Chemistry laboratories are replacing tap-water cooling of rotary evaporators and similar glassware with closed circuits.
We want a mobile recirculating chiller with an open bath, to stand on the floor beside the bench.

1. Volume: 1,500 units a year.
2. Bath: at least 2.5 L of coolant (water with glycol or ethanol), with 25 mm left below the rim. A 250 mL flask, 85 mm across, must go in by hand from above.
3. Cooling: at least 200 W at 0 °C coolant in a 25 °C room. It must reach −15 °C and hold the set temperature within ±2 K under a steady load.
4. Circulation: at least 2 L/min through apparatus whose top is 2 m above the floor. Customers' hoses have 10 mm bore, some 8 or 12 mm. The bath must stay mixed while the outlet is shut.
5. Size without hoses: at most 300 mm wide, 700 mm deep and 700 mm high. Dry mass at most 35 kg. One person rolls it into place and parks it.
6. Supply: 230 V, 50 Hz, through a detachable lead with an IEC C13 connector.
7. Safety to IEC 61010-1, including no tipping on a 10° slope. Spilt coolant must not reach live parts.
8. It must stop cooling by itself if the coolant runs low, or if the controller fails and the coolant nears freezing.
9. Care: emptied without tipping, dust cleaned out without tools, wiped with 70% ethanol.
10. Making: we have a general fabrication shop with machining, sheet work, welding, tube work, coating and final assembly. Outside suppliers do moulding, casting, forging, extrusion, spinning, printing, circuit boards and catalogue parts.

## Design

## What the cold and the lift demand

The duty is 200 W at 0 °C. The coolant's surface will lie about 0.55 m above the floor, so the pump lifts 2.0 − 0.55 = 1.45 m. A 3 L charge stores about 11 kJ/K, which sets how far the temperature swings when cooling stops.

| Choice | Taken | Alternative, and why it loses |
|---|---|---|
| Cold source | 280 W hermetic compressor, R404A | Thermoelectric modules move roughly 0.5 W per watt here: 400 W in, 600 W to reject |
| Heat exchanger | Coil in the bath | A plate exchanger needs flow at all times, and ice in its narrow channels can burst it |
| Control | Compressor on and off | Variable speed holds closer, but on and off is simpler; whether it stays within ±2 K is to be tested |
| Pump | Magnet drive, below the tank | A shaft seal would run in cold coolant and wear |
| Layout | Bath above the machinery | Side by side, foam 222 + compressor 150 = 372 mm, over the 300 allowed |

Bath and machinery could also stand one behind the other within 700 mm. The pump must still lie below the tank to be flooded by gravity, so the bath would end up high anyway.

## Two storeys in a 250 mm cabinet

The cabinet is 250 wide, 500 deep and 590 high. A shelf with its underside at 356 mm divides it. Below, from front to rear, stand the condenser, fan, compressor and pump. Above, the bath stands at the rear and the circuit boards at the front, with a partition between them to catch spills.

The fan draws air in through front louvres and a filter, and it leaves through both sides. The rear is taken up by hose ports and mains parts, with compressor and pump in the way.

## A bath that can be wiped, and a coil that stays covered

The tank is 160 mm across and 190 deep. At 3 L the liquid stands about 159 mm deep, allowing for coil and fittings, which leaves about 30 mm below the rim. The floor has an 8 mm corner radius for wiping.

Deep drawing would start from a blank of √(160² + 4 × 160 × 190) = 384 mm. That is 2.4 times the tank's diameter, too much for one draw, so the tank is spun.

The coil has 6.6 turns of 8 mm tube on a 68 mm radius. Its surface is π × 0.008 × 2.82 m = 0.071 m², so 200 W is 2.8 kW/m². It is copper for heat flow and nickel-plated against the coolant. It enters at its foot and leaves at its top, so liquid refrigerant stays in it at a stop.

Rigid foam, 30 mm thick at the sides, surrounds the tank and carries it. About 6 kg rests on a ring of π(107² − 85²) = 13,300 mm², or 0.004 MPa.

## Moving the coolant

The bought pump gives 11 L/min at no head and 3.5 m at no flow. Its axis lies 287 mm below the tank's floor. A tee feeds a 2.5 mm jet in the tank: 4.9 mm² × 8.3 m/s × 0.7 for the hole's losses = 1.7 L/min at full head, also with the outlet shut.

Returning liquid enters about 25 mm under the surface. A 2 mm hole in the return pipe's crown, above the surface, breaks the siphon if the return hose comes off.

The outer barbs have 11.5 mm crests for 10 mm hose. They screw into G1/4 threads, so stock barbs for 8 or 12 mm hose fit too.

## Stopping without the controller

Both relay coils are fed through a float switch. The float reaches its lower stop with its centre 124 mm above the tank's floor; the coil's top is at 123 mm. A separate capillary thermostat in series with the compressor opens on falling temperature. The user sets it just above the coolant's freezing point.

## Materials and processes at 1,500 a year

| Pieces | Material | Process and what it asks |
|---|---|---|
| Walls, fascia, louvre panel, hood (1 mm); base, shelf, rear panel (2 mm) | Steel DC01 | Laser, fold (the rear panel stays flat), powder coat; one bend radius per thickness, play for the coat |
| Vent panels | Steel DC01 | Turret punch, fold, powder coat; one punch for all the vent holes |
| Top | Stainless 304, 1 mm | Laser, fold, polish; close corners |
| Condenser cheeks, shroud, partition | Galvanised DX51D, 1 mm | Laser, fold |
| Tank | Stainless 304, 1 mm | Spin, drill, weld fittings, passivate |
| Jet, hose stubs, wells, nipples | Stainless 304 | Turn from bar or tube |
| Coil, refrigerant lines, hairpins | Copper | CNC bend; straight ends for the joints |
| Fins | Aluminium 3003-H14 | Stamp with collars, stack |
| Lid, handle, drip tray, filter frame; bezel | PP; ABS V0 | Injection mould; draft, even walls |
| Insulation | Rigid polyurethane | Foam round the finished tank |
| Coil spacers | Acetal, 3 mm | Laser; slits make springy fingers |
| Key film, overlay, label | PET | Die cut |

Each vent panel has 341 holes. A laser would trace 341 × 42 mm = 14.3 m per panel; a turret punch makes each hole in one hit.

Compressor, fan, pump, drier, accumulator, valves, castors, float switch, thermostat, probe, display, mains inlet and switch are bought.

## From castors to lid

1. Bolt the castors to the base, then fit condenser, fan, compressor and refrigerant lines.
2. Fit the shelf, then the walls from the sides.
3. Weld the tank's fittings, fit coil and float switch, foam the tank and stand it on the shelf.
4. Braze, leak-test, evacuate and charge the circuit.
5. Fit drip tray, pump, rear panel and hoses, and lag the cold parts.
6. Fit partition, boards, fascia and wiring, and test.
7. Close with vent panels, top, filter, louvre panel and lid.

## Check against the brief

| Need | Verdict |
|---|---|
| 1,500 a year | Not shown: the processes suit it, and the cabinet's sheet parts need no dies of their own, but shop hours per unit are still to be worked out |
| 2.5 L, 25 mm below rim | Met: 3 L with about 30 mm |
| 85 mm flask | To be tested, thin margin: 150 mm mouth; about 18 mm forward and 5 mm left of centre the flask clears coil, float and return pipe by 1 to 3 mm, above the probe wells |
| 200 W at 0 °C | To be tested; estimate 270 W |
| −15 °C | To be tested; estimate 175 W still at −20 °C |
| ±2 K | To be tested. A 180 s restart delay at 200 W gives 200 × 180 / 11,000 = 3.3 K of swing, about ±1.6 K, to which pump heat and probe lag must be added |
| 2 L/min at 2 m | To be tested; lift 1.45 m of 3.5 m at no flow, so the jet's share and the losses in cold hoses must be worked out |
| Hoses of 8, 10, 12 mm | Met: 11.5 mm crests for 10 mm; barbs for 8 and 12 mm fit the same G1/4 thread |
| Mixing with outlet shut | Evenness to be tested; the jet's 1.7 L/min turns 3 L over in about 1.8 min |
| 300 × 700 × 700 mm | Met: 260 with both brake pedals swung out, 593 over bezel and barbs, 628 over the lid's handle |
| 35 kg dry | Met: 30 kg |
| Rolls and parks | Met for load: 33 kg filled, on four castors for 25 kg each; front pair braked, their grip to be tested |
| 230 V, C13 lead | Met: C14 inlet, 360 W |
| IEC 61010-1, spills | Not yet met: the high-pressure cut-out and the bath overflow named below must come first; safety and spills are then to be tested. Off a plain rear hood, drips 30 mm out could land on the mains lead, so the hood's front edge is turned up by 7 mm and the hood tilts by 5°, to drain at one end, 28 mm beside the lead's middle |
| 10° slope | To be tested, thin margin. Wheels swivelled inward stand 76 − 15 = 61 mm from the centreline; with the centre of mass estimated at 260 mm, it tips at about 13° |
| Stops at low level or near freezing | To be tested: float switch and thermostat are there, but their trip points must be proved |
| Emptied without tipping | Met: drain valve at 107 mm; the return leg empties at its own port once the hose is off, and an estimated 15 mL stays in the pump |
| Dust cleaned without tools | Met: louvre panel on magnets, filter behind it |
| 70% ethanol | To be tested on coat, ABS bezel and key film |
| Glycol or ethanol as coolant | To be tested on seals and hoses; an ethanol mix's flash point must be checked against the bath's 30 °C limit |
| Shop and suppliers | Open: fin stamping, foaming and nickel plating are on neither of the brief's lists, so the buyer must name sources |

Weak spots that stay open:
- Both sides must stay clear for the exhaust; the gap needed has to be measured.
- The outer valves are bare and will drip when cold until the user lags them with the hoses; fitted covers must be added.
- The brake pedals tuck under the cabinet, so a castor may need swivelling first; the buyer is to say if that will do.
- The thermostat protects only if it is set for the coolant in use; settings must be marked by its knob.
- R404A has a high warming potential and is barred from new equipment of this kind in some markets, the EU among them. The buyer must name the markets; for any that bar it, the circuit must be reworked for a permitted refrigerant before release.

Two more bar release: there is no refrigerant pressure switch and no bath overflow.
- A high-pressure cut-out in series with the compressor must stop it if the fan fails or the exhaust is blocked. Its setting has to be worked out, and it adds a brazed joint.
- The tank needs an overflow pipe to a catch vessel at the rear, both sized for what drains back from hoses and apparatus when the pump stops.

To the buyer: the model that follows does not yet contain these two additions. Both must be built in and tested before the chiller can be released.

design.py (build123d, millimetres) builds the pieces and their assembly, and ends with product, the parts list, where each made piece names the folder of its shop programs. Its other words: bodies: what moves as one, the first standing still; joins: how the copies of a body hold; joints: a tree, each at 0 in the pose drawn; after: joints that move first; stops: copies that meet at the end of a range; followers: pushed along until they touch; springs: their two ends; cables: drawn only; order: each copy with the way it comes from, and how far; show: about six seconds of the product at work; along: threaded on before the wire is fixed; in_place: wound, tied or threaded where it sits; yearly: how many are made in a year; spec: the ratings, loads, sizes and flows of such a product; harnesses: wires and cables with their ends, holds and runs, cut to length; fills: oil, gas, sand, potting or vacuum in a vessel, not drawn. Part 1 of 3:

FILE: design.py
"""Recirculating laboratory chiller with a 3 L bath."""
import math

from build123d import *
from build123d.topology.shape_core import SkipClean


# Cabinet
WIDTH, DEPTH = 250, 500
FLOOR, SPLIT, HEIGHT = 50, 356, 590  # underside of base, underside of shelf, top face
SKIN, PLATE, RIM = 1, 2, 20  # panels; base, shelf and rear panel; flange height. Bends have an inside radius of one thickness
POST, RECESS = 21, 15
SIDE, FRONT, BACK = WIDTH / 2, -DEPTH / 2, DEPTH / 2
SEAT = FRONT + RECESS  # the walls' recessed flanges, on which fascia and louvre panel lie
MOUTH, REAR_FLANGE, REAR_WIDTH, FRAME_PLAY = 144, 35, 210, 0.8  # the play of base and shelf takes the coat and the bends' scatter
DECK, SHELF, REAR = FLOOR + PLATE, SPLIT + PLATE, BACK + PLATE
OVERHANG, SKIRT_PLAY = 4, 0.4
FASCIA_CREASE, PANEL_GAP = 558, 0.5
LOUVRE_WIDTH, LOUVRE_Z = 182, (FLOOR + SPLIT - 1) / 2
SLATS, SLAT_PITCH, SLAT_TOP, SLAT_LONGEST, SLAT_STEP = 11, 22.5, 311.5, 154, 4
SLOT_HEIGHT, SLAT_LEG, SLAT_ANGLE, SLIT = 14, 11, 55, 1.2
GUIDE_D, GUIDE_TIP, GUIDE_BORE, GUIDE_LAND, GUIDE_LENGTH, FINGER_NOTCH = 17, 9, 7, 3, 13, (100, 10.5)
VENT_LENGTH, WINDOW_LENGTH = 406, 386
VENT_HOLE, VENT_PITCH, VENT_COUNT, VENT_TOP = (12, 9), (23, 12.3), (16, 22), 329.5
LABEL, LABEL_Z, FILM = (53, 12), 65, 0.3

# Screw places
PILOT, PLATE_PILOT, CLEAR = 2.7, 2.9, 4  # for tapping screws 3.5, in panels and in plates
SMALL_PILOT, SMALL_CLEAR, FINE_PILOT, FINE_CLEAR = 2.3, 3.2, 1.8, 2.7  # for 2.9 and 2.2
M4_CLEAR, M5_CLEAR = 4.5, 5.5
FRAME_Z = (62, 346)  # holes in the flanges of base and shelf
FRONT_SCREWS = [(x, SEAT, z) for x in (-81, 81) for z in FRAME_Z]
BACK_SCREWS = [(x, BACK, z) for x in (-114, 114) for z in FRAME_Z]
REAR_SCREWS = [(x, REAR, z) for x in (-97, 97) for z in (90, 320, 555)]
FASCIA_SCREWS = [(x, SEAT + SKIN, z) for x in (-90, 90) for z in (390, 540)]
VENT_SCREWS = [(x, y) for x in (-113, 113) for y in (-150, 150)]  # screws under the base, pins under the shelf
TOP_SCREW_Y, TOP_SCREW_Z = (-212, 212), 574.5

# Control panel, about the middle of the bezel
PANEL_Z, BEZEL_HEIGHT, BEZEL_FLOOR, BEZEL_WALL, BEZEL_RIM = 493, 8, 4.5, 2, 9
BEZEL = (71, 46.5, 57.5)  # half width, half height at the sides and at the crown
OVERLAY_TOP, LCD, LCD_V = 36.5, (66, 44), 4.5
KEY_D, KEY_V, KEY_TRAVEL, KEY_FILM = 10.6, -31, 0.3, 0.125
KEYS = [((k - 2) * 14.3, KEY_V) for k in range(5)]
BEZEL_SCREWS = [(u, v) for u in (-66.3, 66.3) for v in (-30, 30)]
BOARD, BOARD_GAP, DISPLAY_BOARD, PANEL_CUTOUT = 1.6, 3.5, (112, 78), (118, 84)
DISPLAY_SCREWS = [(u, v) for u in (-43, 43) for v in (KEY_V, -KEY_V)]

# Bath and lid
BATH_Y, BATH_MOUTH = 92, 150
LID_D, LID_HEIGHT, LID_WALL, LID_GAP, LID_TURN = 162, 8, 2.5, 1, -28
HANDLE, HANDLE_WIDTH, HANDLE_FOOT, HANDLE_CROWN = (52, 29), 20, 12, 3.5  # half span and rise
HANDLE_SCREWS = [(x, 0) for x in (-47, 47)]
TANK_D, TANK_DEPTH, TANK_FLANGE, TANK_CORNER, TANK_LIP = 160, 190, 184, 8, 3
SEAL, SEAL_WEB, FOAM, FOAM_SPIGOT, FOAM_Z = 5, 1.5, 30, 170, SPLIT - 2
TANK_Z = HEIGHT - SKIN - SEAL - TANK_DEPTH  # its floor, inside
COIL_R, COIL_PITCH, COIL_TURNS, COIL_START, COIL_LIFT, COIL_BEND, COIL_LEAD = 68, 12, 6.6, 216, 40, 20, 24
SPACER, SPACER_TURNS = 3, (40, 160, 280)
COLD_IN, COLD_OUT, WELLS, FLOAT = (-56, 20), (-35, 42), [(30, -25), (-45, -20)], (0, 40)  # in the tank's floor
SUCTION, RETURN, JET = (61, 18), (35, 42), (0, 62)
WELL_D, WELL_LENGTH, WELL_BORE, WELL_DEPTH, WELL_DROP, PROBE_D, PROBE_LENGTH = 8, 45, 4.2, 40, 4, 4, 80
PROBE_Z = TANK_Z - WELL_DROP + WELL_DEPTH - PROBE_LENGTH  # where the leads leave
STUB_Z, STUB_NECK = 331, [(5.1, 0), (6, 3), (6, 5), (5.4, 6), (5.4, 21), (6, 22)]  # radius, length: the clip sits behind a crest
JET_LENGTH, JET_BORE, JET_DEPTH, JET_HOLE, JET_HOLE_AT, SIPHON_HOLE = 79, 8, 74, 2.5, 71, 2
GLAND_D, BOSS_D, BOSS_LENGTH, FLOAT_D, FLOAT_LIFT, FLOAT_TRAVEL = 12, 18, 12, 28, 132, 8

# Tubes: outside diameter and wall
COIL_TUBE, EXPANDED_TUBE, LINE_TUBE, SUCTION_TUBE, CAPILLARY_TUBE = (8, 0.8), (8.2, 0.78), (6.35, 0.7), (9.52, 0.7), (2, 0.6)
COLD_TUBE, STUB_TUBE, RETURN_TUBE, HOSE, SLEEVE, WRAP = (8, 1), (12, 1.5), (12, 1), (16, 3), 9, 6
LINE_BEND, SUCTION_BEND, RETURN_BEND, CAPILLARY_BEND, HOSE_BEND, LAP, GRIP = 13, 20, 24, 8, 56, 8, 20

# Condenser and fan
FIN, FIN_PITCH, FINS, FIN_SIZE, FIN_HOLE = 0.2, 3, 64, (32, 270), 8.15
LEVEL_PITCH, HAIRPINS = 27, 5
CORE_Y, CORE_Z, CORE_HALF = -210, (DECK + SPLIT) / 2, 95
TUBE_END, CHEEK_FRONT, CHEEK_FOOT, FAN_Y = CORE_HALF + SKIN + LAP, -228, 34, -168
BAFFLE = (2 * CORE_HALF, 20, CORE_Z - DECK - FIN_SIZE[1] / 2)
TUBE_HOLES = [(0, (k + 0.5 - HAIRPINS) * LEVEL_PITCH) for k in range(2 * HAIRPINS)]
CHEEK_SCREWS = [(x, y) for x in (-106, 106) for y in (-221, -201)]
SHROUD_SCREW_Y, SHROUD_SCREW_V = -183, (-110, 110)
FAN, FAN_DEPTH, FAN_BORE, GUARD_WIRE = 180, 60, 172, 1.6
FAN_SCREWS = [(u, v) for u in (-76, 76) for v in (-76, 76)]
FILTER, FILTER_THICK, FILTER_BAR, MAGNET_D = (152, 300), 2.5, 6, 6

# Compressor, pump and ports
COMPRESSOR_Y, COMPRESSOR_FOOT, MOUNT_HEIGHT, MOUNT_SLEEVE, STUB_END = 15, 2.5, 14, 20, 88
COMPRESSOR_Z = DECK + MOUNT_HEIGHT
MOUNTS = [(x, y) for x in (-50.8, 50.8) for y in (-82.5, 82.5)]
DISCHARGE_Z, INTAKE_Z, LOOP_Z, HOT_X, COLD_X = 150, 170, 100, 104, -112  # both lines leave the compressor in a loop that gives as it shakes
CHARGE_Y, CHARGE_Z, CHARGE_TUBE, PINCH_AT, PINCH = 18, 125, [(0, 0, 0), (-25, 0, 0), (-25, 0, 100)], 60, 8
DRIER_X, DRIER_Y, DRIER = 98, -135, (19, 80)
CAPILLARY_ENTRY = 15  # into the drier: its mouth lies past the braze and short of the screen
TAIL_Z, ACCUMULATOR_AT, ACCUMULATOR = 170, (-100, 120), (25, 110)  # the tails are brazed far below the bath's foam
CAPILLARY_AT, CAPILLARY_R, CAPILLARY_PITCH, CAPILLARY_TURNS, CAPILLARY_LEADS = (*ACCUMULATOR_AT, 195), 13.6, 2.3, 11, (35, 24)
PUMP_AXIS, PUMP_INLET, PUMP_OUTLET, PUMP_HEAD, PUMP_FOOT, RETURN_Z = 55, 40, 62, (76, 30), -46, 272
PUMP_SCREWS = [(PUMP_FOOT + x, y) for x in (-13, 13) for y in (-38, 38)]
G14, G14_PITCH, NIPPLE_THREAD, NIPPLE_HEX, NIPPLE_AF, NIPPLE_BORE, RELIEF = 13.16, 1.337, 27, 6, 17, 7, (11, 2.5)  # G1/4
BARB = [(5, 0), (5, 5), (5.75, 6), (5.75, 6.5), (5, 13), (5.75, 14), (5.75, 14.5), (4.6, 22)]  # radius, length: for hose of 10 bore
PORT_HOLE, PORT_BUSH, PORT_NUT, VALVE_LENGTH, VALVE_THREAD, STUD_THREAD, FACE_SEAL, GASKET, GASKET_SQUEEZE = 20, 4, 4, 44, 13, 11, 1.5, 2, 0.4
INNER_Y = BACK - PORT_BUSH
GASKET_Y = INNER_Y + NIPPLE_THREAD - GASKET_SQUEEZE
VALVE_Y = GASKET_Y + GASKET - VALVE_THREAD
OUTER_Y = VALVE_Y + VALVE_LENGTH + FACE_SEAL
TEE_ARM, TEE_STEP = 29, 35  # from the middle of a tee to its own tips, and to the tip that faces them
DRIP_AT, DRIP_TRAY, DRIP_WALL, DRIP_SPOUT, DRIP_SCREWS = (38, 179), (116, 128, 14), 2, (30, 228), [(0, 130), (76, 130)]

# Electrics
INLET_AT, SWITCH_AT, INLET_CUTOUT, SWITCH_CUTOUT, INLET_EARS = (-62, 450), (-62, 520), (27.5, 31.5), (22, 30), (-18, 18)
ROCKER, ROCKER_SWING, ROCKER_PIN = (11.5, 3), 24, 2  # half length, and depth under the pivot
POLES, TERMINAL, FULCRUM, CONTACT_R, BLADE, BLADE_TILT, PLUNGER = (-5.5, 5.5), 7, 13.5, 0.5, (5, 16, 0.6), 13, (3, 7)
ROCKER_SPRING = (3, 0.35, 8, 10.5, 7)  # outside, wire, active coils, free and fitted length
POWER_BOARD, POWER_Y, STANDOFF = (130, 80), -125, 12
POWER_SCREWS = [(x, y) for x in (-59, 59) for y in (-34, 34)]
EARTHS, GROMMETS, GROMMET_HOLE = [(-98, -115), (-30, -52)], [(-68, -55), (75, -55)], 18
REAR_EARTH, M4_NUT, RING_TAG = (-50, 405), 3.2, 0.8
SHELF_TIES = [(-100, 190), (-100, 20), (72, 0), (85, -105), (80, -158), (-77, 8), (-77, 178)]
PARTITION, PARTITION_Y, PARTITION_GROMMET = (236, 225, 16), -23, (-100, 378)
PARTITION_SCREWS = [(x, PARTITION_Y - 9) for x in (-50, 50)]
HOOD_AT, HOOD, HOOD_TILT, HOOD_SCREWS = (-62, 556), (60, 16, 27, 7), 5, (-20, 20)  # width, height, reach and lip
LIMIT_AT, LIMIT, LIMIT_SCREWS, KNOB_D = (-62, 280), (38, 44, 28), (-14, 14), 40

# Castors
WHEEL_D, WHEEL_WIDTH, HUB_D, TRAIL, PEDAL_PIVOT, PEDAL_SWING = 36, 15, 25, 15, (-24, 40), 20
PEDAL_RIVET, HEEL, LIP, CATCH, CATCH_SLOPE = 4, (7.3, -2), 6, 7.7, 25  # the brake's latch, about the pedal's pivot
BOLT, BOLT_LENGTH, BOLT_NOSE, BOLT_TILT, BOLT_PLAY = (12.4, 6), 13, 1, 5, 0.2
BRAKE_SPRING, BRAKE_SPRING_X = (6, 1.2, 6, 14.5, 12), (-3.2, 3.2)  # outside, wire, active coils, free and fitted length
CASTOR_X, CASTOR_Y = 76, (-200, 200)
CASTORS = [(-CASTOR_X, CASTOR_Y[0]), (CASTOR_X, CASTOR_Y[0]), (-CASTOR_X, CASTOR_Y[1]), (CASTOR_X, CASTOR_Y[1])]
CASTOR_TURNS = (-20, -35, 90, 90)

UP, DOWN = (Align.CENTER, Align.CENTER, Align.MIN), (Align.CENTER, Align.CENTER, Align.MAX)
X, Y, Z = Vector(1, 0, 0), Vector(0, 1, 0), Vector(0, 0, 1)


def bath(place, z):
    return Vector(place[0], BATH_Y + place[1], z)


def on_ramp(distance, angle, nose):
    """How far a round nose reaches from its pivot, on a ramp at that distance which it meets at that angle from square."""
    return (distance - nose) / math.cos(math.radians(angle)) + nose


# Centre lines of tubes and hoses, corner to corner
CORE_TOP, CORE_FOOT = CORE_Z + TUBE_HOLES[-1][1], CORE_Z + TUBE_HOLES[0][1]
LINE_X, CLIP_HEIGHT = TUBE_END + 2 + LINE_BEND, CORE_FOOT - DECK
CAPILLARY_X, CREST_Z = ACCUMULATOR_AT[0] + CAPILLARY_R, SPLIT - CLIP_HEIGHT
DISCHARGE_LINE = [(STUB_END - LAP, COMPRESSOR_Y, DISCHARGE_Z), (HOT_X, COMPRESSOR_Y, DISCHARGE_Z), (HOT_X, COMPRESSOR_Y, LOOP_Z), (HOT_X, -30, LOOP_Z),
                  (HOT_X, -30, CORE_TOP), (HOT_X, -170, CORE_TOP), (LINE_X + 10, CORE_Y, CORE_TOP), (TUBE_END - LAP, CORE_Y, CORE_TOP)]
LIQUID_LINE = [(TUBE_END - LAP, CORE_Y, CORE_FOOT), (LINE_X, CORE_Y, CORE_FOOT), (LINE_X, DRIER_Y, CORE_FOOT), (DRIER_X - LAP, DRIER_Y, CORE_FOOT)]
CAPILLARY_START = [(DRIER_X - DRIER[1] + CAPILLARY_ENTRY, DRIER_Y, CORE_FOOT), (CAPILLARY_X, DRIER_Y, CORE_FOOT), (CAPILLARY_X, ACCUMULATOR_AT[1] - CAPILLARY_LEADS[0], CORE_FOOT)]
CAPILLARY_END = [(CAPILLARY_X, ACCUMULATOR_AT[1] + CAPILLARY_LEADS[1], TAIL_Z - 20), bath(COLD_IN, TAIL_Z - 20), bath(COLD_IN, TAIL_Z + 30)]
TRAP = [bath(COLD_OUT, TAIL_Z + LAP), bath(COLD_OUT, CORE_FOOT), Vector(*ACCUMULATOR_AT, CORE_FOOT), (*ACCUMULATOR_AT, TAIL_Z + LAP)]
SUCTION_LINE = [(LAP - STUB_END, COMPRESSOR_Y, INTAKE_Z), (COLD_X, COMPRESSOR_Y, INTAKE_Z), (COLD_X, COMPRESSOR_Y, LOOP_Z), (COLD_X, -70, LOOP_Z),
                (ACCUMULATOR_AT[0], -70, CREST_Z), (*ACCUMULATOR_AT, CREST_Z), (*ACCUMULATOR_AT, TAIL_Z + ACCUMULATOR[1] - LAP)]
RETURN_PIPE = [bath(RETURN, TANK_Z), bath(RETURN, 600), bath((48, -29), 528)]
PUMP = Vector(0, INNER_Y - NIPPLE_HEX - BARB[-1][1] - TEE_STEP, DECK + PUMP_AXIS)
DRAIN_TEE, OUTLET_TEE = PUMP + X * (PUMP_INLET + TEE_STEP), PUMP + Z * (PUMP_OUTLET + TEE_STEP)
PORTS = [(OUTLET_TEE.X, OUTLET_TEE.Z), (RETURN[0], RETURN_Z), (DRAIN_TEE.X, DRAIN_TEE.Z)]  # outlet, return, drain
HOSES = {"Suction": [bath(SUCTION, STUB_Z + GRIP), bath(SUCTION, 310), (DRAIN_TEE.X, 96, 240), (DRAIN_TEE.X, 96, PUMP.Z), DRAIN_TEE - Y * (TEE_ARM - GRIP)],
         "Bypass": [bath(JET, STUB_Z + GRIP), bath(JET, 310), (PUMP.X, PUMP.Y, 255), OUTLET_TEE + Z * (TEE_ARM - GRIP)],
         "Return": [bath(RETURN, STUB_Z + GRIP), bath(RETURN, RETURN_Z), (RETURN[0], PUMP.Y + TEE_STEP + GRIP, RETURN_Z)]}
LINKS = [(DRAIN_TEE, -X), (DRAIN_TEE, Y), (OUTLET_TEE, -Z), (OUTLET_TEE, Y)]  # short straight hoses from each tee to the pump and to its port
BASE_CLIPS = [((DRIER_X - DRIER[1] / 2, DRIER_Y), -Y), ((CAPILLARY_X, -105), X), ((CAPILLARY_X, 60), X),  # place, and the way that the mouth faces
              (tuple((TRAP[1] + TRAP[2]) / 2)[:2], Z.cross(TRAP[2] - TRAP[1]))]
SHELF_CLIP = (ACCUMULATOR_AT[0], 40)


# ---------------------------------------------------------------- features that many pieces share
def facing(point, way):
    return Plane(Vector(point), z_dir=way).location


def forward(x, y, z):
    """Upright, with the piece's z toward the front."""
    return Plane((x, y, z), x_dir=X, z_dir=-Y).location


def rearward(x, y, z):
    return Plane((x, y, z), x_dir=-X, z_dir=Y).location


def holes(d, points, way=Z, shift=(0, 0, 0)):
    """Holes through the sheet that lies at each point."""
    with Locations(*[facing(Vector(p) + shift, way) for p in points]):
        Cylinder(d / 2, 10, mode=Mode.SUBTRACT)


def folded(points, t=SKIN):
    """The section of a sheet whose middle runs through these corners."""
    with BuildSketch() as section:
        with BuildLine():
            FilletPolyline(*points, radius=1.5 * t)
        trace(line_width=t)
    return section.sketch


def flange(length, leg, t=SKIN, angle=90):
    """A bend and its leg, rising from an edge that lies along x."""
    with BuildPart() as part:
        with BuildSketch(Plane.YZ):
            with BuildLine():
                bend = JernArc((0, t / 2), (1, 0), 1.5 * t, angle)
                PolarLine(bend @ 1, leg, angle)
            trace(line_width=t)
        extrude(amount=length / 2, both=True)
    return part.part


def tray(w, d, h, t=SKIN, sides=(0, 90, 180, 270)):
    with BuildPart() as part:
        Box(w - 4 * t, d - 4 * t, t, align=UP)
        for turn in sides:
            length, reach = (d, w) if turn % 180 else (w, d)
            add(Rot(0, 0, turn) * Pos(0, reach / 2 - 2 * t) * flange(length - 4 * t, h - 2 * t, t))
    return part.part


def turned(*points):
    """A body of revolution from (radius, z) corners."""
    with BuildPart() as part:
        with BuildSketch(Plane.XZ):
            Polygon(*points, align=None)
        revolve(axis=Axis.Z)
    return part.part


def ring(outside, bore, height):
    return turned((bore / 2, 0), (outside / 2, 0), (outside / 2, height), (bore / 2, height))


def route(points, radius):
    """A centre line with rounded corners, from its first point."""
    points = [Vector(p) - Vector(points[0]) for p in points]
    with BuildLine() as line:
        FilletPolyline(*points, radius=radius) if len(points) > 2 else Line(*points)
    return line.wire()


def u_turn(leg, span):
    with BuildLine() as line:
        first = Line((0, -span / 2), (leg, -span / 2))
        bend = JernArc(first @ 1, (1, 0), span / 2, 180)
        Line(bend @ 1, (0, span / 2))
    return line.wire()


def coiled(before, radius, pitch, turns, leads, after, bend):
    """A helix that runs on straight by its leads at both ends, and then through the corners before and after it."""
    coils = [Edge.make_helix(pitch, pitch * min(1, turns - k), radius, (0, 0, k * pitch)) for k in range(math.ceil(turns))]
    start, end, onward = coils[0] @ 0, coils[-1] @ 1, Y.rotate(Axis.Z, 360 * turns)
    lead_in, lead_out = FilletPolyline(*before, start - Y * leads[0], start, radius=bend), FilletPolyline(end, end + onward * leads[1], *after, radius=bend)
    return Wire([*lead_in.edges(), *coils, *lead_out.edges()])


def pipe(path, d, wall):
    with BuildPart() as part:
        with BuildSketch(Plane(path @ 0, z_dir=path % 0)):
            Circle(d / 2)
            Circle(d / 2 - wall, mode=Mode.SUBTRACT)
        sweep(path=path)
    return part.part


def rod(points, d, bend=HOSE_BEND):
    """A solid run through these corners, where they lie."""
    path = route(points, bend)
    with BuildPart() as part:
        with BuildSketch(Plane(path @ 0, z_dir=path % 0)):
            Circle(d / 2)
        sweep(path=path)
    return Pos(points[0]) * part.part


def bowed(inset, corner):
    """The bezel's outline, set in by inset."""
    u, side, crown = BEZEL[0] - inset, BEZEL[1] - 0.8 * inset, BEZEL[2] - inset
    with BuildSketch() as outline:
        with BuildLine():
            for s in (-1, 1):
                ThreePointArc((-u, s * side), (0, s * crown), (u, s * side))
                Line((s * u, -side), (s * u, side))
        make_face()
        fillet(outline.vertices(), corner)
    return outline.sketch


# ---------------------------------------------------------------- cabinet
def frame_tray(sides):
    return Pos(0, (SEAT + BACK - FRAME_PLAY) / 2) * tray(WIDTH - 2 * SKIN - FRAME_PLAY, BACK - SEAT - 2 * SKIN - FRAME_PLAY, RIM, PLATE, sides)


def frame_holes(z, foot):
    """What base and shelf share: pilots for the walls, and holes for magnet and condenser."""
    holes(PLATE_PILOT, [p for p in FRONT_SCREWS + BACK_SCREWS if p[2] == z], Y, -Z * foot)
    holes(SMALL_CLEAR, [(0, SEAT, z - foot)], Y)
    holes(CLEAR, CHEEK_SCREWS)


def make_base():
    with BuildPart() as base:
        add(frame_tray((0, 90, 180, 270)))
        frame_holes(FRAME_Z[0], FLOOR)
        holes(PLATE_PILOT, VENT_SCREWS)
        holes(8.4, CASTORS)
        holes(6.6, MOUNTS, shift=Y * COMPRESSOR_Y)
        holes(M4_CLEAR, PUMP_SCREWS, shift=Y * PUMP.Y)
        holes(CLEAR, DRIP_SCREWS + [at for at, _ in BASE_CLIPS])
        holes(11.5, [DRIP_SPOUT])
    return base.part


def make_shelf():
    with BuildPart() as shelf:
        add(frame_tray((90, 270)))
        add(Pos(0, 0, PLATE) * Rot(0, 180, 0) * frame_tray((0, 180)))
        frame_holes(FRAME_Z[1], SPLIT)
        holes(FOAM_SPIGOT, [(0, BATH_Y)])
        holes(4.2, POWER_SCREWS, shift=Y * POWER_Y)
        holes(4, EARTHS + VENT_SCREWS + [SHELF_CLIP])
        holes(PLATE_PILOT, PARTITION_SCREWS)
        holes(GROMMET_HOLE, GROMMETS)
        with Locations(*SHELF_TIES), GridLocations(7, 0, 2, 1):  # slots for cable ties
            Box(3, 8, PLATE, align=UP, mode=Mode.SUBTRACT)
    return shelf.part


def make_partition():  # keeps what the bath spills from the boards
    with BuildPart() as partition:
        add(Pos(0, PARTITION[1] / 2) * tray(*PARTITION, sides=(90, 180, 270)))
        holes(GROMMET_HOLE, [PARTITION_GROMMET], shift=-Y * SHELF)
        holes(CLEAR, [(x, 0, PARTITION_Y - y) for x, y in PARTITION_SCREWS], Y)
    return partition.part


def make_drip_tray():  # under the pump's head, the tees and the ports; its spout takes a hose of 10 bore
    (w, d, h), t = DRIP_TRAY, DRIP_WALL
    with BuildPart() as pan:
        for inset, mode in ((0, Mode.ADD), (t, Mode.SUBTRACT)):
            with BuildSketch(Plane.XY.offset(inset)), Locations(DRIP_AT):
                RectangleRounded(w - 2 * inset, d - 2 * inset, 8 - inset)
            extrude(amount=h - inset, taper=-2, mode=mode)
        fillet(pan.edges().group_by(Axis.Z)[0], 1 + t)
        with Locations(CASTORS[3]):  # a dome over the castor's nut
            Cone(10 + t, 9 + t, h - 1 + t, align=UP)
            Cone(10, 9, h - 1, align=UP, mode=Mode.SUBTRACT)
        with Locations(*DRIP_SCREWS):
            Cone(3.8, 3.5, 11, align=UP)
            Cone(PILOT / 2 + 0.08, PILOT / 2 - 0.08, 9, align=UP, mode=Mode.SUBTRACT)
        fillet(pan.edges().filter_by_position(Axis.Z, t, t) + pan.edges().filter_by_position(Axis.Z, h - 1, h - 1), 1)
        with Locations((*DRIP_SPOUT, t)):
            Cone(5.2, 5.6, 18, align=DOWN)
            Cone(3.4, 3.8, 18, align=DOWN, mode=Mode.SUBTRACT)
    return pan.part


def make_right_wall():
    x, post, m = SIDE - SKIN / 2, SIDE - POST + SKIN / 2, SKIN / 2
    right = lambda screws: [p for p in screws if p[0] > 0]
    with BuildPart() as wall:
        with BuildSketch():
            add(folded([(MOUTH / 2, SEAT + m), (post, SEAT + m), (post, FRONT + m), (x, FRONT + m), (x, BACK - m), (SIDE - REAR_FLANGE, BACK - m)]))
        extrude(amount=HEIGHT - SKIN - FLOOR)
        with Locations((SIDE, 0, HEIGHT - SKIN - FLOOR)):  # the top rests on the posts; the side clears its bend
            Box(10, 2 * DEPTH, SKIN, align=DOWN, mode=Mode.SUBTRACT)
        with Locations((SIDE, 0)):
            Box(RIM, WINDOW_LENGTH, SPLIT - FLOOR, align=UP, mode=Mode.SUBTRACT)
        holes(CLEAR, right(FRONT_SCREWS + BACK_SCREWS + FASCIA_SCREWS), Y, -Z * FLOOR)
        holes(PILOT, right(REAR_SCREWS), Y, -Z * FLOOR)
        holes(SMALL_PILOT, [(SIDE, y, TOP_SCREW_Z - FLOOR) for y in TOP_SCREW_Y], X)
    return wall.part


def make_left_wall():
    return mirror(make_right_wall(), Plane.YZ)


def vent_holes():
    """Middles of the staggered holes: along the panel, and above its lower edge."""
    across, rows = VENT_COUNT
    return [((i - (across - 1 - k % 2) / 2) * VENT_PITCH[0], VENT_TOP - FLOOR + SKIN - k * VENT_PITCH[1]) for k in range(rows) for i in range(across - k % 2)]


def make_vent_panel():
    height = SPLIT - FLOOR + SKIN
    with BuildPart() as panel:
        outline = Pos(0, height / 2) * Wire.make_rect(VENT_LENGTH, height - 4 * SKIN)
        extrude(Face(outline, [Pos(p) * Wire.make_rect(*VENT_HOLE) for p in vent_holes()]), SKIN, Z)
        with Locations(Pos(0, height - 2 * SKIN), Pos(0, 2 * SKIN) * Rot(0, 0, 180)):  # flanges under shelf and base
            add(flange(WINDOW_LENGTH - 6, RIM - 2 * SKIN))
        for d, v in ((CLEAR, 0), (M4_CLEAR, height)):
            holes(d, [(y, v, SIDE + SKIN - x) for x, y in VENT_SCREWS if x > 0], Y)
    return panel.part


def make_fascia():
    width, foot, crease = WIDTH - 2 * (POST + PANEL_GAP), SPLIT + PANEL_GAP - PANEL_Z, FASCIA_CREASE - PANEL_Z
    with BuildPart() as fascia:
        with Locations((0, (foot + crease) / 2 + SKIN)):
            add(tray(width, crease + 2 * SKIN - foot, RECESS, sides=(90, 180, 270)))
        add(Pos(0, crease) * flange(width - 4 * SKIN, 16, angle=45))
        with BuildSketch():
            RectangleRounded(*PANEL_CUTOUT, 3)
        extrude(amount=SKIN, mode=Mode.SUBTRACT)
        holes(FINE_CLEAR, BEZEL_SCREWS)
    return fascia.part


def make_louvre_panel():
    with BuildPart() as panel:
        add(tray(LOUVRE_WIDTH, SPLIT - FLOOR, RECESS))
        with Locations((0, (FLOOR - SPLIT) / 2, RECESS)):  # for the fingers, from below
            Box(FINGER_NOTCH[0], 4 * SKIN, FINGER_NOTCH[1], align=DOWN, mode=Mode.SUBTRACT)
        for k in range(SLATS):  # each slat is cut on three sides and bent inward about its lower edge
            length, root = SLAT_LONGEST - SLAT_STEP * min(k, SLATS - 1 - k), SLAT_TOP - SLOT_HEIGHT - k * SLAT_PITCH - LOUVRE_Z
            with Locations((0, root + SLOT_HEIGHT / 2)):
                Box(length, SLOT_HEIGHT, 2 * SKIN, mode=Mode.SUBTRACT)
            add(Pos(0, root) * flange(length - 2 * SLIT, SLAT_LEG, angle=SLAT_ANGLE))
    return panel.part


def make_guide_cone():  # one in each corner of the louvre panel leads it home, and the upper two carry it
    r, bore = GUIDE_D / 2, GUIDE_BORE / 2
    return turned((CLEAR / 2, 0), (r, 0), (r, GUIDE_LAND), (GUIDE_TIP / 2, GUIDE_LENGTH), (bore, GUIDE_LENGTH), (bore, PLATE), (CLEAR / 2, PLATE))


def make_label():
    with BuildPart() as label:
        with BuildSketch():
            RectangleRounded(*LABEL, 1)
        extrude(amount=FILM)
    return label.part


def make_rear_panel():
    with BuildPart() as panel:
        with BuildSketch():
            with Locations((0, (HEIGHT - 10 - FLOOR) / 2)):
                RectangleRounded(REAR_WIDTH, HEIGHT - 10 - FLOOR, 3)
            for (x, z), size in ((INLET_AT, INLET_CUTOUT), (SWITCH_AT, SWITCH_CUTOUT)):
                with Locations((x, z - FLOOR)):
                    Rectangle(*size, mode=Mode.SUBTRACT)
        extrude(amount=PLATE)
        holes(CLEAR, [(x, z - FLOOR) for x, _, z in REAR_SCREWS])
        holes(PORT_HOLE, PORTS, shift=-Y * FLOOR)
        holes(PLATE_PILOT, [(HOOD_AT[0] + u, HOOD_AT[1] - FLOOR) for u in HOOD_SCREWS])
        for d, places in ((8, [(0, 0)]), (M4_CLEAR, [(u, 0) for u in LIMIT_SCREWS]), (2, [(0, KNOB_D / 2 + 4)])):  # the cut-out's spindle, screws and index
            holes(d, places, shift=(LIMIT_AT[0], LIMIT_AT[1] - FLOOR))
        holes(4, [REAR_EARTH], shift=-Y * FLOOR)
        holes(SMALL_PILOT + 0.2, [(INLET_AT[0] + u, INLET_AT[1] - FLOOR) for u in INLET_EARS])
    return panel.part


def make_drip_hood():  # its lip and tilt lead what runs off the top to one end, past switch, inlet and cut-out
    w, h, reach, lip = HOOD
    m, low = SKIN / 2, -h / 2 - reach / 3
    with BuildPart() as hood:
        with BuildSketch(Plane.YZ):
            add(folded([(h / 2, m), (-h / 2, m), (low, m + reach), (low + lip, m + reach + lip / 3)]))
        extrude(amount=w / 2, both=True)
        holes(CLEAR, [Vector(u, 0, 0).rotate(Axis.Z, HOOD_TILT) for u in HOOD_SCREWS])  # level once the hood is tilted
    return hood.part


def make_top():
    w, d = WIDTH + 2 * (SKIN + SKIRT_PLAY), DEPTH + 2 * OVERHANG
    with BuildPart() as top:
        add(tray(w, d, RIM), rotation=(0, 180, 0))
        with Locations((0, 0, -2 * SKIN)):  # the skirts run on to close the corners
            with GridLocations(0, d - SKIN, 1, 2):
                Box(w, SKIN, RIM - 2 * SKIN, align=DOWN)
            with GridLocations(w - SKIN, 0, 2, 1):
                Box(SKIN, d - 2 * SKIN - 0.4, RIM - 2 * SKIN, align=DOWN)
        holes(BATH_MOUTH + 2 * SEAL_WEB, [(0, BATH_Y)])
        holes(SMALL_CLEAR, [(x, y, TOP_SCREW_Z - HEIGHT) for x in (-SIDE, SIDE) for y in TOP_SCREW_Y], X)
    return top.part


def make_filter_mesh():
    with BuildPart() as mesh:
        with BuildSketch():
            RectangleRounded(FILTER[0] - FILTER_BAR, FILTER[1] - 5 * FILTER_BAR, 2)
        extrude(amount=FILM)
    return mesh.part


def make_filter_frame():  # hangs on the upper magnet and is steadied by the lower
    w, h = FILTER[0] - 2 * FILTER_BAR, (FILTER[1] - 8 * FILTER_BAR) / 3
    with BuildPart() as frame:
        with BuildSketch():
            RectangleRounded(*FILTER, 4)
            with GridLocations(0, h + FILTER_BAR, 1, 3):
                RectangleRounded(w, h, 3, mode=Mode.SUBTRACT)
            for z, play in zip(FRAME_Z, (1.2, 0.3)):
                with Locations((0, z - CORE_Z)):
                    Circle(MAGNET_D / 2 + play, mode=Mode.SUBTRACT)
            with Locations(*[(x, z - CORE_Z) for x, _, z in FRONT_SCREWS]):
                RectangleRounded(GUIDE_D + 2, GUIDE_D + 2, 8, mode=Mode.SUBTRACT)
        extrude(amount=FILTER_THICK)
        with BuildSketch(Plane.XY.offset(FILTER_THICK)):  # finger grip
            with Locations((35, FRAME_Z[1] - CORE_Z - 2)):
                SlotOverall(24, 2)
        extrude(amount=9, taper=1)
        add(make_filter_mesh(), mode=Mode.SUBTRACT)
    return frame.part


# ---------------------------------------------------------------- control panel
def make_bezel():
    under = BEZEL_FLOOR - BEZEL_WALL
    with BuildPart() as hollow:
        extrude(bowed(BEZEL_WALL, 3), BEZEL_HEIGHT - BEZEL_WALL, taper=5)
        fillet(hollow.edges().group_by(Axis.Z)[-1], 1)
        extrude(Pos(0, 0, under) * bowed(BEZEL_RIM - BEZEL_WALL, 3.5), BEZEL_HEIGHT, taper=-5, mode=Mode.SUBTRACT)
    with BuildPart() as bezel:
        extrude(bowed(0, 5), BEZEL_HEIGHT, taper=5)
        fillet(bezel.edges().group_by(Axis.Z)[-1], 3)
        extrude(Pos(0, 0, BEZEL_FLOOR) * bowed(BEZEL_RIM, 2), BEZEL_HEIGHT, taper=-5, mode=Mode.SUBTRACT)
        fillet(bezel.faces().sort_by(Axis.Z)[-1].inner_wires()[0].edges(), 2.5)
        add(hollow.part, mode=Mode.SUBTRACT)
        for places, foot, top in ((BEZEL_SCREWS, 0, BEZEL_HEIGHT - BEZEL_WALL), (DISPLAY_SCREWS, -BOARD_GAP, under)):  # bosses
            with Locations(*[(u, v, foot) for u, v in places]):
                Cone(2.9, 3.1, top - foot, align=UP)
                Cone(FINE_PILOT / 2 + 0.06, FINE_PILOT / 2 - 0.06, 6, align=UP, mode=Mode.SUBTRACT)
        add(panel_windows(), mode=Mode.SUBTRACT)
    return bezel.part


def panel_windows():
    with BuildPart() as windows:
        with BuildSketch():
            with Locations((0, LCD_V)):
                RectangleRounded(*LCD, 2)
            with Locations(*KEYS):
                Circle(KEY_D / 2 + 0.3)
        extrude(amount=BEZEL_FLOOR)
    return windows.part


def film(thickness):
    with BuildPart() as sheet:
        extrude(bowed(BEZEL_RIM + 0.3, 2), thickness)
        split(bisect_by=Plane.XZ.offset(-OVERLAY_TOP))
    return sheet.part


def make_overlay():  # the keypad's spacer: it leaves the film free over each key and over the display
    with BuildPart() as overlay:
        add(film(FILM))
        add(panel_windows(), mode=Mode.SUBTRACT)
    return overlay.part


def make_key_film():  # unbroken, so it seals keys and display; the keys are pressed through it
    return film(KEY_FILM)


def circuit_board(size, screws, d):
    with BuildPart() as board:
        Box(*size, BOARD, align=UP)
        holes(d, screws)
    return board.part


def make_display_board():
    return circuit_board(DISPLAY_BOARD, DISPLAY_SCREWS, FINE_CLEAR)


def make_power_board():
    return circuit_board(POWER_BOARD, POWER_SCREWS, SMALL_CLEAR)


# ---------------------------------------------------------------- bath
def make_lid():
    r, spigot, under = LID_D / 2, BATH_MOUTH / 2 - 0.8, LID_HEIGHT - LID_WALL
    with BuildPart() as lid:
        Cone(r, r - 0.3, LID_HEIGHT, align=UP)
        fillet(lid.edges().group_by(Axis.Z)[-1], 3)
        Cone(r - LID_WALL, r - LID_WALL - 0.2, under, align=UP, mode=Mode.SUBTRACT)
        add(turned((spigot + 0.1, under), (spigot - 0.2, -9), (spigot - 0.8, -11), (spigot - 1.5, -11), (spigot - 1.9, under)))  # spigot
        holes(SMALL_CLEAR, HANDLE_SCREWS, shift=Z * under)
    return lid.part


def arch(inset, crown, width):
    """A solid arch that lies inset within the handle's span and crown below its top."""
    span, rise = HANDLE
    with BuildPart() as body:
        with BuildSketch(Plane.XZ):
            with Locations((0, -2)):
                Ellipse(span - inset, rise + 2 - crown)
        extrude(amount=HANDLE_WIDTH, both=True)
        with BuildSketch():
            Rectangle(3 * span, width)
        extrude(amount=rise + 1, taper=3, mode=Mode.INTERSECT)
    return body.part


def make_handle():
    with BuildPart() as handle:
        add(arch(0, 0, HANDLE_WIDTH))
        fillet([e for e in handle.edges() if e.center().Z > 1], 1.5)
        add(arch(HANDLE_FOOT, HANDLE_CROWN, 1.5 * HANDLE_WIDTH), mode=Mode.SUBTRACT)
        add(arch(LID_WALL, LID_WALL, HANDLE_WIDTH - 2 * LID_WALL), mode=Mode.SUBTRACT)  # cored out from below
        add([Pos(p) * Solid.make_cone(2.7, 3, 16) & arch(1, 1, HANDLE_WIDTH) for p in HANDLE_SCREWS])  # bosses
        with Locations(*HANDLE_SCREWS):
            Cylinder(SMALL_PILOT / 2, 7.5, align=UP, mode=Mode.SUBTRACT)
    return handle.part


# What is welded into the tank's floor: place, diameter, how far it stands out below, and the diameter of what goes on through the foam
TANK_FITTINGS = [*[(p, GLAND_D, WELL_DROP, COLD_TUBE[0]) for p in (COLD_IN, COLD_OUT)], *[(p, WELL_D, WELL_DROP, PROBE_D) for p in WELLS],
                 *[(p, STUB_TUBE[0], WELL_DROP, STUB_TUBE[0]) for p in (SUCTION, RETURN, JET)], (FLOAT, BOSS_D, BOSS_LENGTH, PROBE_D)]


def tank_line(out=0):
    """The tank's inside from axis to flange, or the line that lies out beyond it."""
    r, top = TANK_D / 2 + out, TANK_DEPTH - out
    with BuildLine() as line:
        FilletPolyline((0, -out), (r, -out), (r, top / 2), radius=TANK_CORNER + out)
        FilletPolyline((r, top / 2), (r, top), (TANK_FLANGE / 2, top), radius=TANK_LIP + SKIN - out)
    return line.wire()


def make_tank():
    with BuildPart() as tank:
        with BuildSketch(Plane.XZ):
            with BuildLine():
                add([tank_line(), tank_line(SKIN)])
                Line((0, 0), (0, -SKIN))
                Line((TANK_FLANGE / 2, TANK_DEPTH), (TANK_FLANGE / 2, TANK_DEPTH - SKIN))
            make_face()
        revolve(axis=Axis.Z)
        for place, d, _, _ in TANK_FITTINGS:
            holes(d + 0.1, [place])
    return tank.part


def make_insulation():  # foamed round the finished tank in a fixture, so that no air reaches the cold metal
    r, spigot, top = TANK_D / 2 + SKIN + FOAM, FOAM_SPIGOT / 2 - 0.3, TANK_DEPTH - SKIN
    foot, seat = FOAM_Z - TANK_Z, SHELF - TANK_Z
    with BuildPart() as foam:
        with BuildSketch(Plane.XZ):
            with BuildLine():
                add(tank_line(SKIN))
                Polyline((0, -SKIN), (0, foot), (spigot - 0.2, foot), (spigot, seat), (r - 4, seat), (r, top), (TANK_FLANGE / 2, top))
            make_face()
        revolve(axis=Axis.Z)
        for place, d, drop, tube in TANK_FITTINGS:
            with Locations(place):
                Cylinder(tube / 2, -foot, align=DOWN, mode=Mode.SUBTRACT)
                Cylinder(d / 2, drop, align=DOWN, mode=Mode.SUBTRACT)
    return foam.part


def make_tank_stub():
    r, bore, length = STUB_TUBE[0] / 2, STUB_TUBE[0] / 2 - STUB_TUBE[1], TANK_Z - STUB_Z
    return turned((bore, 0), *STUB_NECK, (r, length), (bore, length))


def make_stirring_jet():  # takes about 1.7 L/min from the pump and swirls the bath, also while the outlet is shut
    r, bore = STUB_TUBE[0] / 2, JET_BORE / 2
    with BuildPart() as jet:
        add(turned((bore, 0), *STUB_NECK, (r, JET_LENGTH - 1), (r - 1, JET_LENGTH), (0, JET_LENGTH), (0, JET_DEPTH + 1.45), (bore, JET_DEPTH)))
        holes(JET_HOLE, [(r, 0, JET_HOLE_AT)], X)
    return jet.part


def siphon_hole():
    """Where the return pipe's crown is drilled from the side, and which way."""
    path, inward = route(RETURN_PIPE, RETURN_BEND), (RETURN_PIPE[2] - RETURN_PIPE[1]).cross(Z).normalized()
    return path.edges().filter_by(GeomType.CIRCLE)[0].arc_center + Z * RETURN_BEND - inward * RETURN_TUBE[0] / 2, inward


def make_return_pipe():  # ends under the surface and swirls the bath; a hole in its crown keeps it from siphoning
    at, way = siphon_hole()
    with BuildPart() as tube:
        add(pipe(route(RETURN_PIPE, RETURN_BEND), *RETURN_TUBE))
        holes(SIPHON_HOLE, [at], way)
    return tube.part


def make_coil_spacer():  # snaps over the turns and bears on the tank's wall
    d, turns, lip, root = COLD_TUBE[0], math.ceil(COIL_TURNS), 3, 7
    with BuildPart() as spacer:
        with BuildSketch():
            with Locations((-lip, (SLIT - COIL_PITCH) / 2)):
                RectangleRounded(TANK_D / 2 - 0.5 - COIL_R + lip, turns * COIL_PITCH - SLIT, 1, align=Align.MIN)
            with Locations(*[(0, k * COIL_PITCH) for k in range(turns)]):
                Circle(d / 2 + 0.1, mode=Mode.SUBTRACT)
                Rectangle(d, d - 1.2, align=(Align.MAX, Align.CENTER), mode=Mode.SUBTRACT)
                with GridLocations(0, d + 0.2 - SLIT, 1, 2):  # slits leave a springy finger on each side of a turn
                    Rectangle(root, SLIT, align=(Align.MIN, Align.CENTER), mode=Mode.SUBTRACT)
                with Locations((0, COIL_PITCH / 2)):
                    SlotOverall(2 * root, SLIT, mode=Mode.SUBTRACT)
        extrude(amount=SPACER)
    return spacer.part


def make_probe_well():
    r, bore = WELL_D / 2, WELL_BORE / 2
    return turned((bore, 0), (r, 0), (r, WELL_LENGTH - 1), (r - 1, WELL_LENGTH), (0, WELL_LENGTH), (0, WELL_DEPTH + 1.25), (bore, WELL_DEPTH))


def barbed(*shank):
    """A hexagon with a hose barb below it and a shank of this outline above."""
    bore = NIPPLE_BORE / 2
    with BuildPart() as nipple:
        with BuildSketch():
            RegularPolygon(NIPPLE_AF / 2, 6, major_radius=False)
            Circle(bore, mode=Mode.SUBTRACT)
        extrude(amount=-NIPPLE_HEX)
        add(turned((bore, 0), *shank, (bore, shank[-1][1])))
        add(turned((bore, -NIPPLE_HEX), *[(a, -NIPPLE_HEX - b) for a, b in BARB], (bore, -NIPPLE_HEX - BARB[-1][1])))
    return nipple.part


def make_nipple():  # its end seals on a flat gasket in the valve
    r = G14 / 2
    return barbed((RELIEF[0] / 2, 0), (RELIEF[0] / 2, RELIEF[1]), (r, RELIEF[1]), (r, NIPPLE_THREAD - 1), (r - 1, NIPPLE_THREAD))


# ---------------------------------------------------------------- refrigerant circuit
def evaporator_path():
    """About the foot of the helix, which starts on +x. It is fed at the foot and left at the top, so liquid stays in it at a stop."""
    drop, top = Z * (TAIL_Z - TANK_Z - COIL_LIFT), Z * COIL_PITCH * COIL_TURNS
    feed, riser = (Vector(p).rotate(Axis.Z, -COIL_START) for p in (COLD_IN, COLD_OUT))
    return coiled([feed + drop, feed], COIL_R, COIL_PITCH, COIL_TURNS, (COIL_LEAD, COIL_LEAD), [riser + top, riser + drop], COIL_BEND)


def make_evaporator():
    return pipe(evaporator_path(), *COLD_TUBE)


def capillary_path():
    """Wound round the accumulator, which carries it and is warmed by it."""
    before, after = ([Vector(p) - CAPILLARY_AT for p in part] for part in (CAPILLARY_START, CAPILLARY_END))
    return coiled(before, CAPILLARY_R, CAPILLARY_PITCH, CAPILLARY_TURNS, CAPILLARY_LEADS, after, CAPILLARY_BEND)


def make_capillary():
    return pipe(capillary_path(), *CAPILLARY_TUBE)


REDUCER = (5.9, 8, 2, 2.1)  # shank, head, head's height, bore


def make_reducer():
    shank, head, height, bore = REDUCER
    return turned((bore / 2, -height), (head / 2, -height), (head / 2, 0), (shank / 2, 0), (shank / 2, LAP - 0.4), (shank / 2 - 0.4, LAP), (bore / 2, LAP))


def make_fin_pack():
    with BuildPart() as fin:
        with BuildSketch():
            Rectangle(*FIN_SIZE)
            with Locations(*TUBE_HOLES):
                Circle(FIN_HOLE / 2, mode=Mode.SUBTRACT)
        last = extrude(amount=FIN)
        with Locations(*TUBE_HOLES):  # collars reach the next fin
            add(ring(FIN_HOLE + 2 * FIN, FIN_HOLE, FIN_PITCH))
    with SkipClean():
        return fin.solid().fuse(*[Pos(0, 0, k * FIN_PITCH) * (fin.solid() if k < FINS - 1 else last.solid()) for k in range(1, FINS)], glue=True)


def make_cheek():
    """The condenser's end plate, with a foot at each end."""
    half, front = CORE_Z - DECK - SKIN / 2, CHEEK_FRONT - CORE_Y
    with BuildPart() as cheek:
        with BuildSketch(Plane.YZ.offset(front)):
            add(folded([(-half, RIM - SKIN), (-half, SKIN / 2), (half, SKIN / 2), (half, RIM - SKIN)]))
        extrude(amount=CHEEK_FOOT)
        with Locations((front, 0)):
            Box(FAN_Y - CHEEK_FRONT, 2 * half - 3 * SKIN, SKIN, align=(Align.MIN, Align.CENTER, Align.MIN))
        with Locations((SEAT + SKIN + PANEL_GAP - CORE_Y, 0)):  # a tongue up to the wall's flange keeps the fan's exhaust from the inlet
            Box(RIM, SPLIT - FLOOR - 2 * RIM - 2, SKIN, align=(Align.MIN, Align.CENTER, Align.MIN))
        holes(EXPANDED_TUBE[0], TUBE_HOLES)
        holes(CLEAR, [(SHROUD_SCREW_Y - CORE_Y, v) for v in SHROUD_SCREW_V])
        holes(PILOT, [(y - CORE_Y, math.copysign(half, x), abs(x) - CORE_HALF) for x, y in CHEEK_SCREWS], Y)
    return cheek.part


def hairpin_path():
    return u_turn(TUBE_END + CORE_HALF + 3, LEVEL_PITCH)


def make_hairpin():  # it slides through fins and cheeks, and then its legs are expanded
    (d, wall), length = EXPANDED_TUBE, TUBE_END + CORE_HALF + SKIN
    with BuildPart() as hairpin:
        add(pipe(hairpin_path(), *COIL_TUBE))
        with Locations(*[facing((0, s * LEVEL_PITCH / 2), X) for s in (-1, 1)]):
            Cylinder(d / 2, length, align=UP)
            Cylinder(d / 2 - wall, length, align=UP, mode=Mode.SUBTRACT)
    return hairpin.part


def return_bend_path():
    return u_turn(LAP + 2, LEVEL_PITCH)


def make_return_bend():
    return pipe(return_bend_path(), *LINE_TUBE)


def make_shroud():
    with BuildPart() as shroud:
        add(tray(2 * CORE_HALF, FIN_SIZE[1], FAN_Y - CORE_Y - FIN_SIZE[0] / 2 - PANEL_GAP))
        holes(FAN_BORE, [(0, 0)])
        holes(M5_CLEAR, FAN_SCREWS)
        holes(PILOT, [(x, v, FAN_Y - SHROUD_SCREW_Y) for x in (-CORE_HALF, CORE_HALF) for v in SHROUD_SCREW_V], X)
    return shroud.part


def make_discharge_line():
    return pipe(route(DISCHARGE_LINE, LINE_BEND), *LINE_TUBE)


def make_liquid_line():
    return pipe(route(LIQUID_LINE, LINE_BEND), *LINE_TUBE)


def make_suction_line():
    return pipe(route(SUCTION_LINE, SUCTION_BEND), *SUCTION_TUBE)


def make_suction_trap():
    return pipe(route(TRAP, SUCTION_BEND), *SUCTION_TUBE)


def make_charging_tube():  # the charging coupler grips its end; it is pinched behind the coupler and then brazed shut
    (d, wall), middle = LINE_TUBE, Plane((CHARGE_TUBE[-1][0], 0, PINCH_AT))
    with BuildPart() as tube:
        add(pipe(route(CHARGE_TUBE, LINE_BEND), d, wall))
        with Locations(middle):
            Cylinder(d, 3 * PINCH, mode=Mode.SUBTRACT)
        with BuildSketch(middle):
            Ellipse(5, wall + 0.1)
        extrude(amount=PINCH / 2, both=True)
        for s in (-1, 1):
            for inset, mode in ((0, Mode.ADD), (wall, Mode.SUBTRACT)):
                with BuildSketch(middle.offset(s * 1.5 * PINCH)):
                    Circle(d / 2 - inset)
                with BuildSketch(middle.offset(s * PINCH / 2)):
                    Ellipse(5 - inset, wall + 0.1 - inset)
                loft(mode=mode)
    return tube.part


# ---------------------------------------------------------------- bought parts
def pan_screw(d, length, head, height, point=0.8):
    with BuildPart() as screw:
        add(turned((0, -length), (d / 2 - point * d / 2, -length), (d / 2, point * d - length), (d / 2, 0), (head / 2, 0), (head / 2, height), (0, height)))
        fillet(screw.edges().group_by(Axis.Z)[-1], 0.45 * height)
        with Locations((0, 0, height)), PolarLocations(0, 2, angular_range=180):
            Box(head / 2, d / 5, height / 2, align=DOWN, mode=Mode.SUBTRACT)
    return screw.part

def nut(d, flats, height, collar=0):
    with BuildPart() as part:
        with BuildSketch():
            RegularPolygon(flats / 2, 6, major_radius=False)
            Circle(d / 2, mode=Mode.SUBTRACT)
        extrude(amount=height)
        if collar:
            add(ring(flats - 0.7, d, height + collar))
    return part.part


def coil_spring(outside, wire, coils, free, fitted):
    return ring(outside, outside - 2 * wire, fitted)


def make_bolt():
    with BuildPart() as bolt:
        add(nut(6, 10, 4))
        with Locations((0, 0, 4)):
            Cylinder(3, 39, align=DOWN)
    return bolt.part


def make_fan_screw():
    with BuildPart() as screw:
        add(turned((0, -70), (2.5, -70), (2.5, 0), (4.25, 0), (4.25, 5), (0, 5)))
        with BuildSketch(Plane.XY.offset(5)):
            RegularPolygon(2, 6, major_radius=False)
        extrude(amount=-2.5, mode=Mode.SUBTRACT)
    return screw.part


def make_magnet():
    return turned((0, -8), (1.5, -8), (1.5, 0), (MAGNET_D / 2, 0), (MAGNET_D / 2, RECESS), (0, RECESS))


def make_grommet(t):
    r = GROMMET_HOLE / 2
    return turned((r - 3, -2), (r + 1.2, -2), (r + 1.2, 0), (r, 0), (r, t), (r + 2, t), (r + 2, t + 2), (r - 3, t + 2))


def make_rim_seal():
    """Clipped round the top's mouth. The lid lies on it, and its sponge is squeezed on the tank's flange, so the top lifts off."""
    r, edge, foot = BATH_MOUTH / 2, BATH_MOUTH / 2 + SEAL_WEB, -SKIN - SEAL
    upper, lower = LID_D / 2 - 0.5, TANK_FLANGE / 2 - 1
    return turned((r, LID_GAP), (upper, LID_GAP), (upper, 0), (edge, 0), (edge, -SKIN), (lower, -SKIN), (lower, foot), (r, foot))


def make_pipe_clip(d):
    """On a post that is screwed from behind the sheet; its mouth faces +x."""
    with BuildPart() as clip:
        with BuildSketch(Plane.XZ):
            Rectangle(10, CLIP_HEIGHT, align=(Align.CENTER, Align.MIN))
            with Locations((0, CLIP_HEIGHT)):
                Circle(d / 2 + 2)
                Circle(d / 2, mode=Mode.SUBTRACT)
                Rectangle(20, d - 0.6, align=(Align.MIN, Align.CENTER), mode=Mode.SUBTRACT)
        extrude(amount=5, both=True)
        Cylinder(PILOT / 2, 9, align=UP, mode=Mode.SUBTRACT)
    return clip.part


def make_gland():
    """Weld spigot, body and nut; the ferrule inside grips the tube."""
    with BuildPart() as gland:
        add(Pos(0, 0, -WELL_DROP) * ring(GLAND_D, COLD_TUBE[0], 20))
        add([nut(COLD_TUBE[0], 14, 5), Pos(0, 0, 8) * nut(COLD_TUBE[0], 14, 12)])
    return gland.part


def make_float_stem():
    """About the tank's floor: lead, G1/4 stud, hexagon, and a stem with a stop at each end of the float's travel."""
    low, high, stud = FLOAT_LIFT - FLOAT_D / 2 - FLOAT_TRAVEL, FLOAT_LIFT + FLOAT_D / 2, FACE_SEAL - STUD_THREAD
    with BuildPart() as stem:
        add(turned((0, PROBE_Z - TANK_Z), (PROBE_D / 2, PROBE_Z - TANK_Z), (PROBE_D / 2, stud), (G14 / 2, stud), (G14 / 2, 2), (4, 2),
                   (4, low - 2), (6, low - 2), (6, low), (4, low), (4, high), (6, high), (6, high + 2), (0, high + 2)))
        add(Pos(0, 0, FACE_SEAL) * nut(4, NIPPLE_AF, NIPPLE_HEX))
    return stem.part


def make_float():
    with BuildPart() as body:
        Cylinder(FLOAT_D / 2, FLOAT_D)
        fillet(body.edges().filter_by(GeomType.CIRCLE), 6)
        Cylinder(4.3, FLOAT_D, mode=Mode.SUBTRACT)
    return body.part


def make_cut_out():
    with BuildPart() as body:
        Box(*LIMIT, align=DOWN)
        Cylinder(3.05, 10, align=DOWN, mode=Mode.SUBTRACT)
        with Locations(*[(u, 0) for u in LIMIT_SCREWS]):
            Cylinder(2, 7, align=DOWN, mode=Mode.SUBTRACT)
    return body.part


def make_knob():
    with BuildPart() as knob:
        add(turned((3, 0), (KNOB_D / 2, 0), (KNOB_D / 2, 3), (12, 3), (11, 16), (0, 16), (0, 10), (3, 10)))
        with Locations((0, 0, 3)), PolarLocations(KNOB_D / 2 - 2, 13, -45, 270, endpoint=True):  # a tick for each 5 K
            Box(5, 0.6, 0.6, mode=Mode.SUBTRACT)
    return knob.part


def make_castor_stem():
    return turned((0, FLOOR - 10), (8, FLOOR - 10), (8, FLOOR - 8), (4, FLOOR - 8), (4, FLOOR - 4), (15, FLOOR - 4), (13, FLOOR), (4, FLOOR), (4, FLOOR + 14), (0, FLOOR + 14))
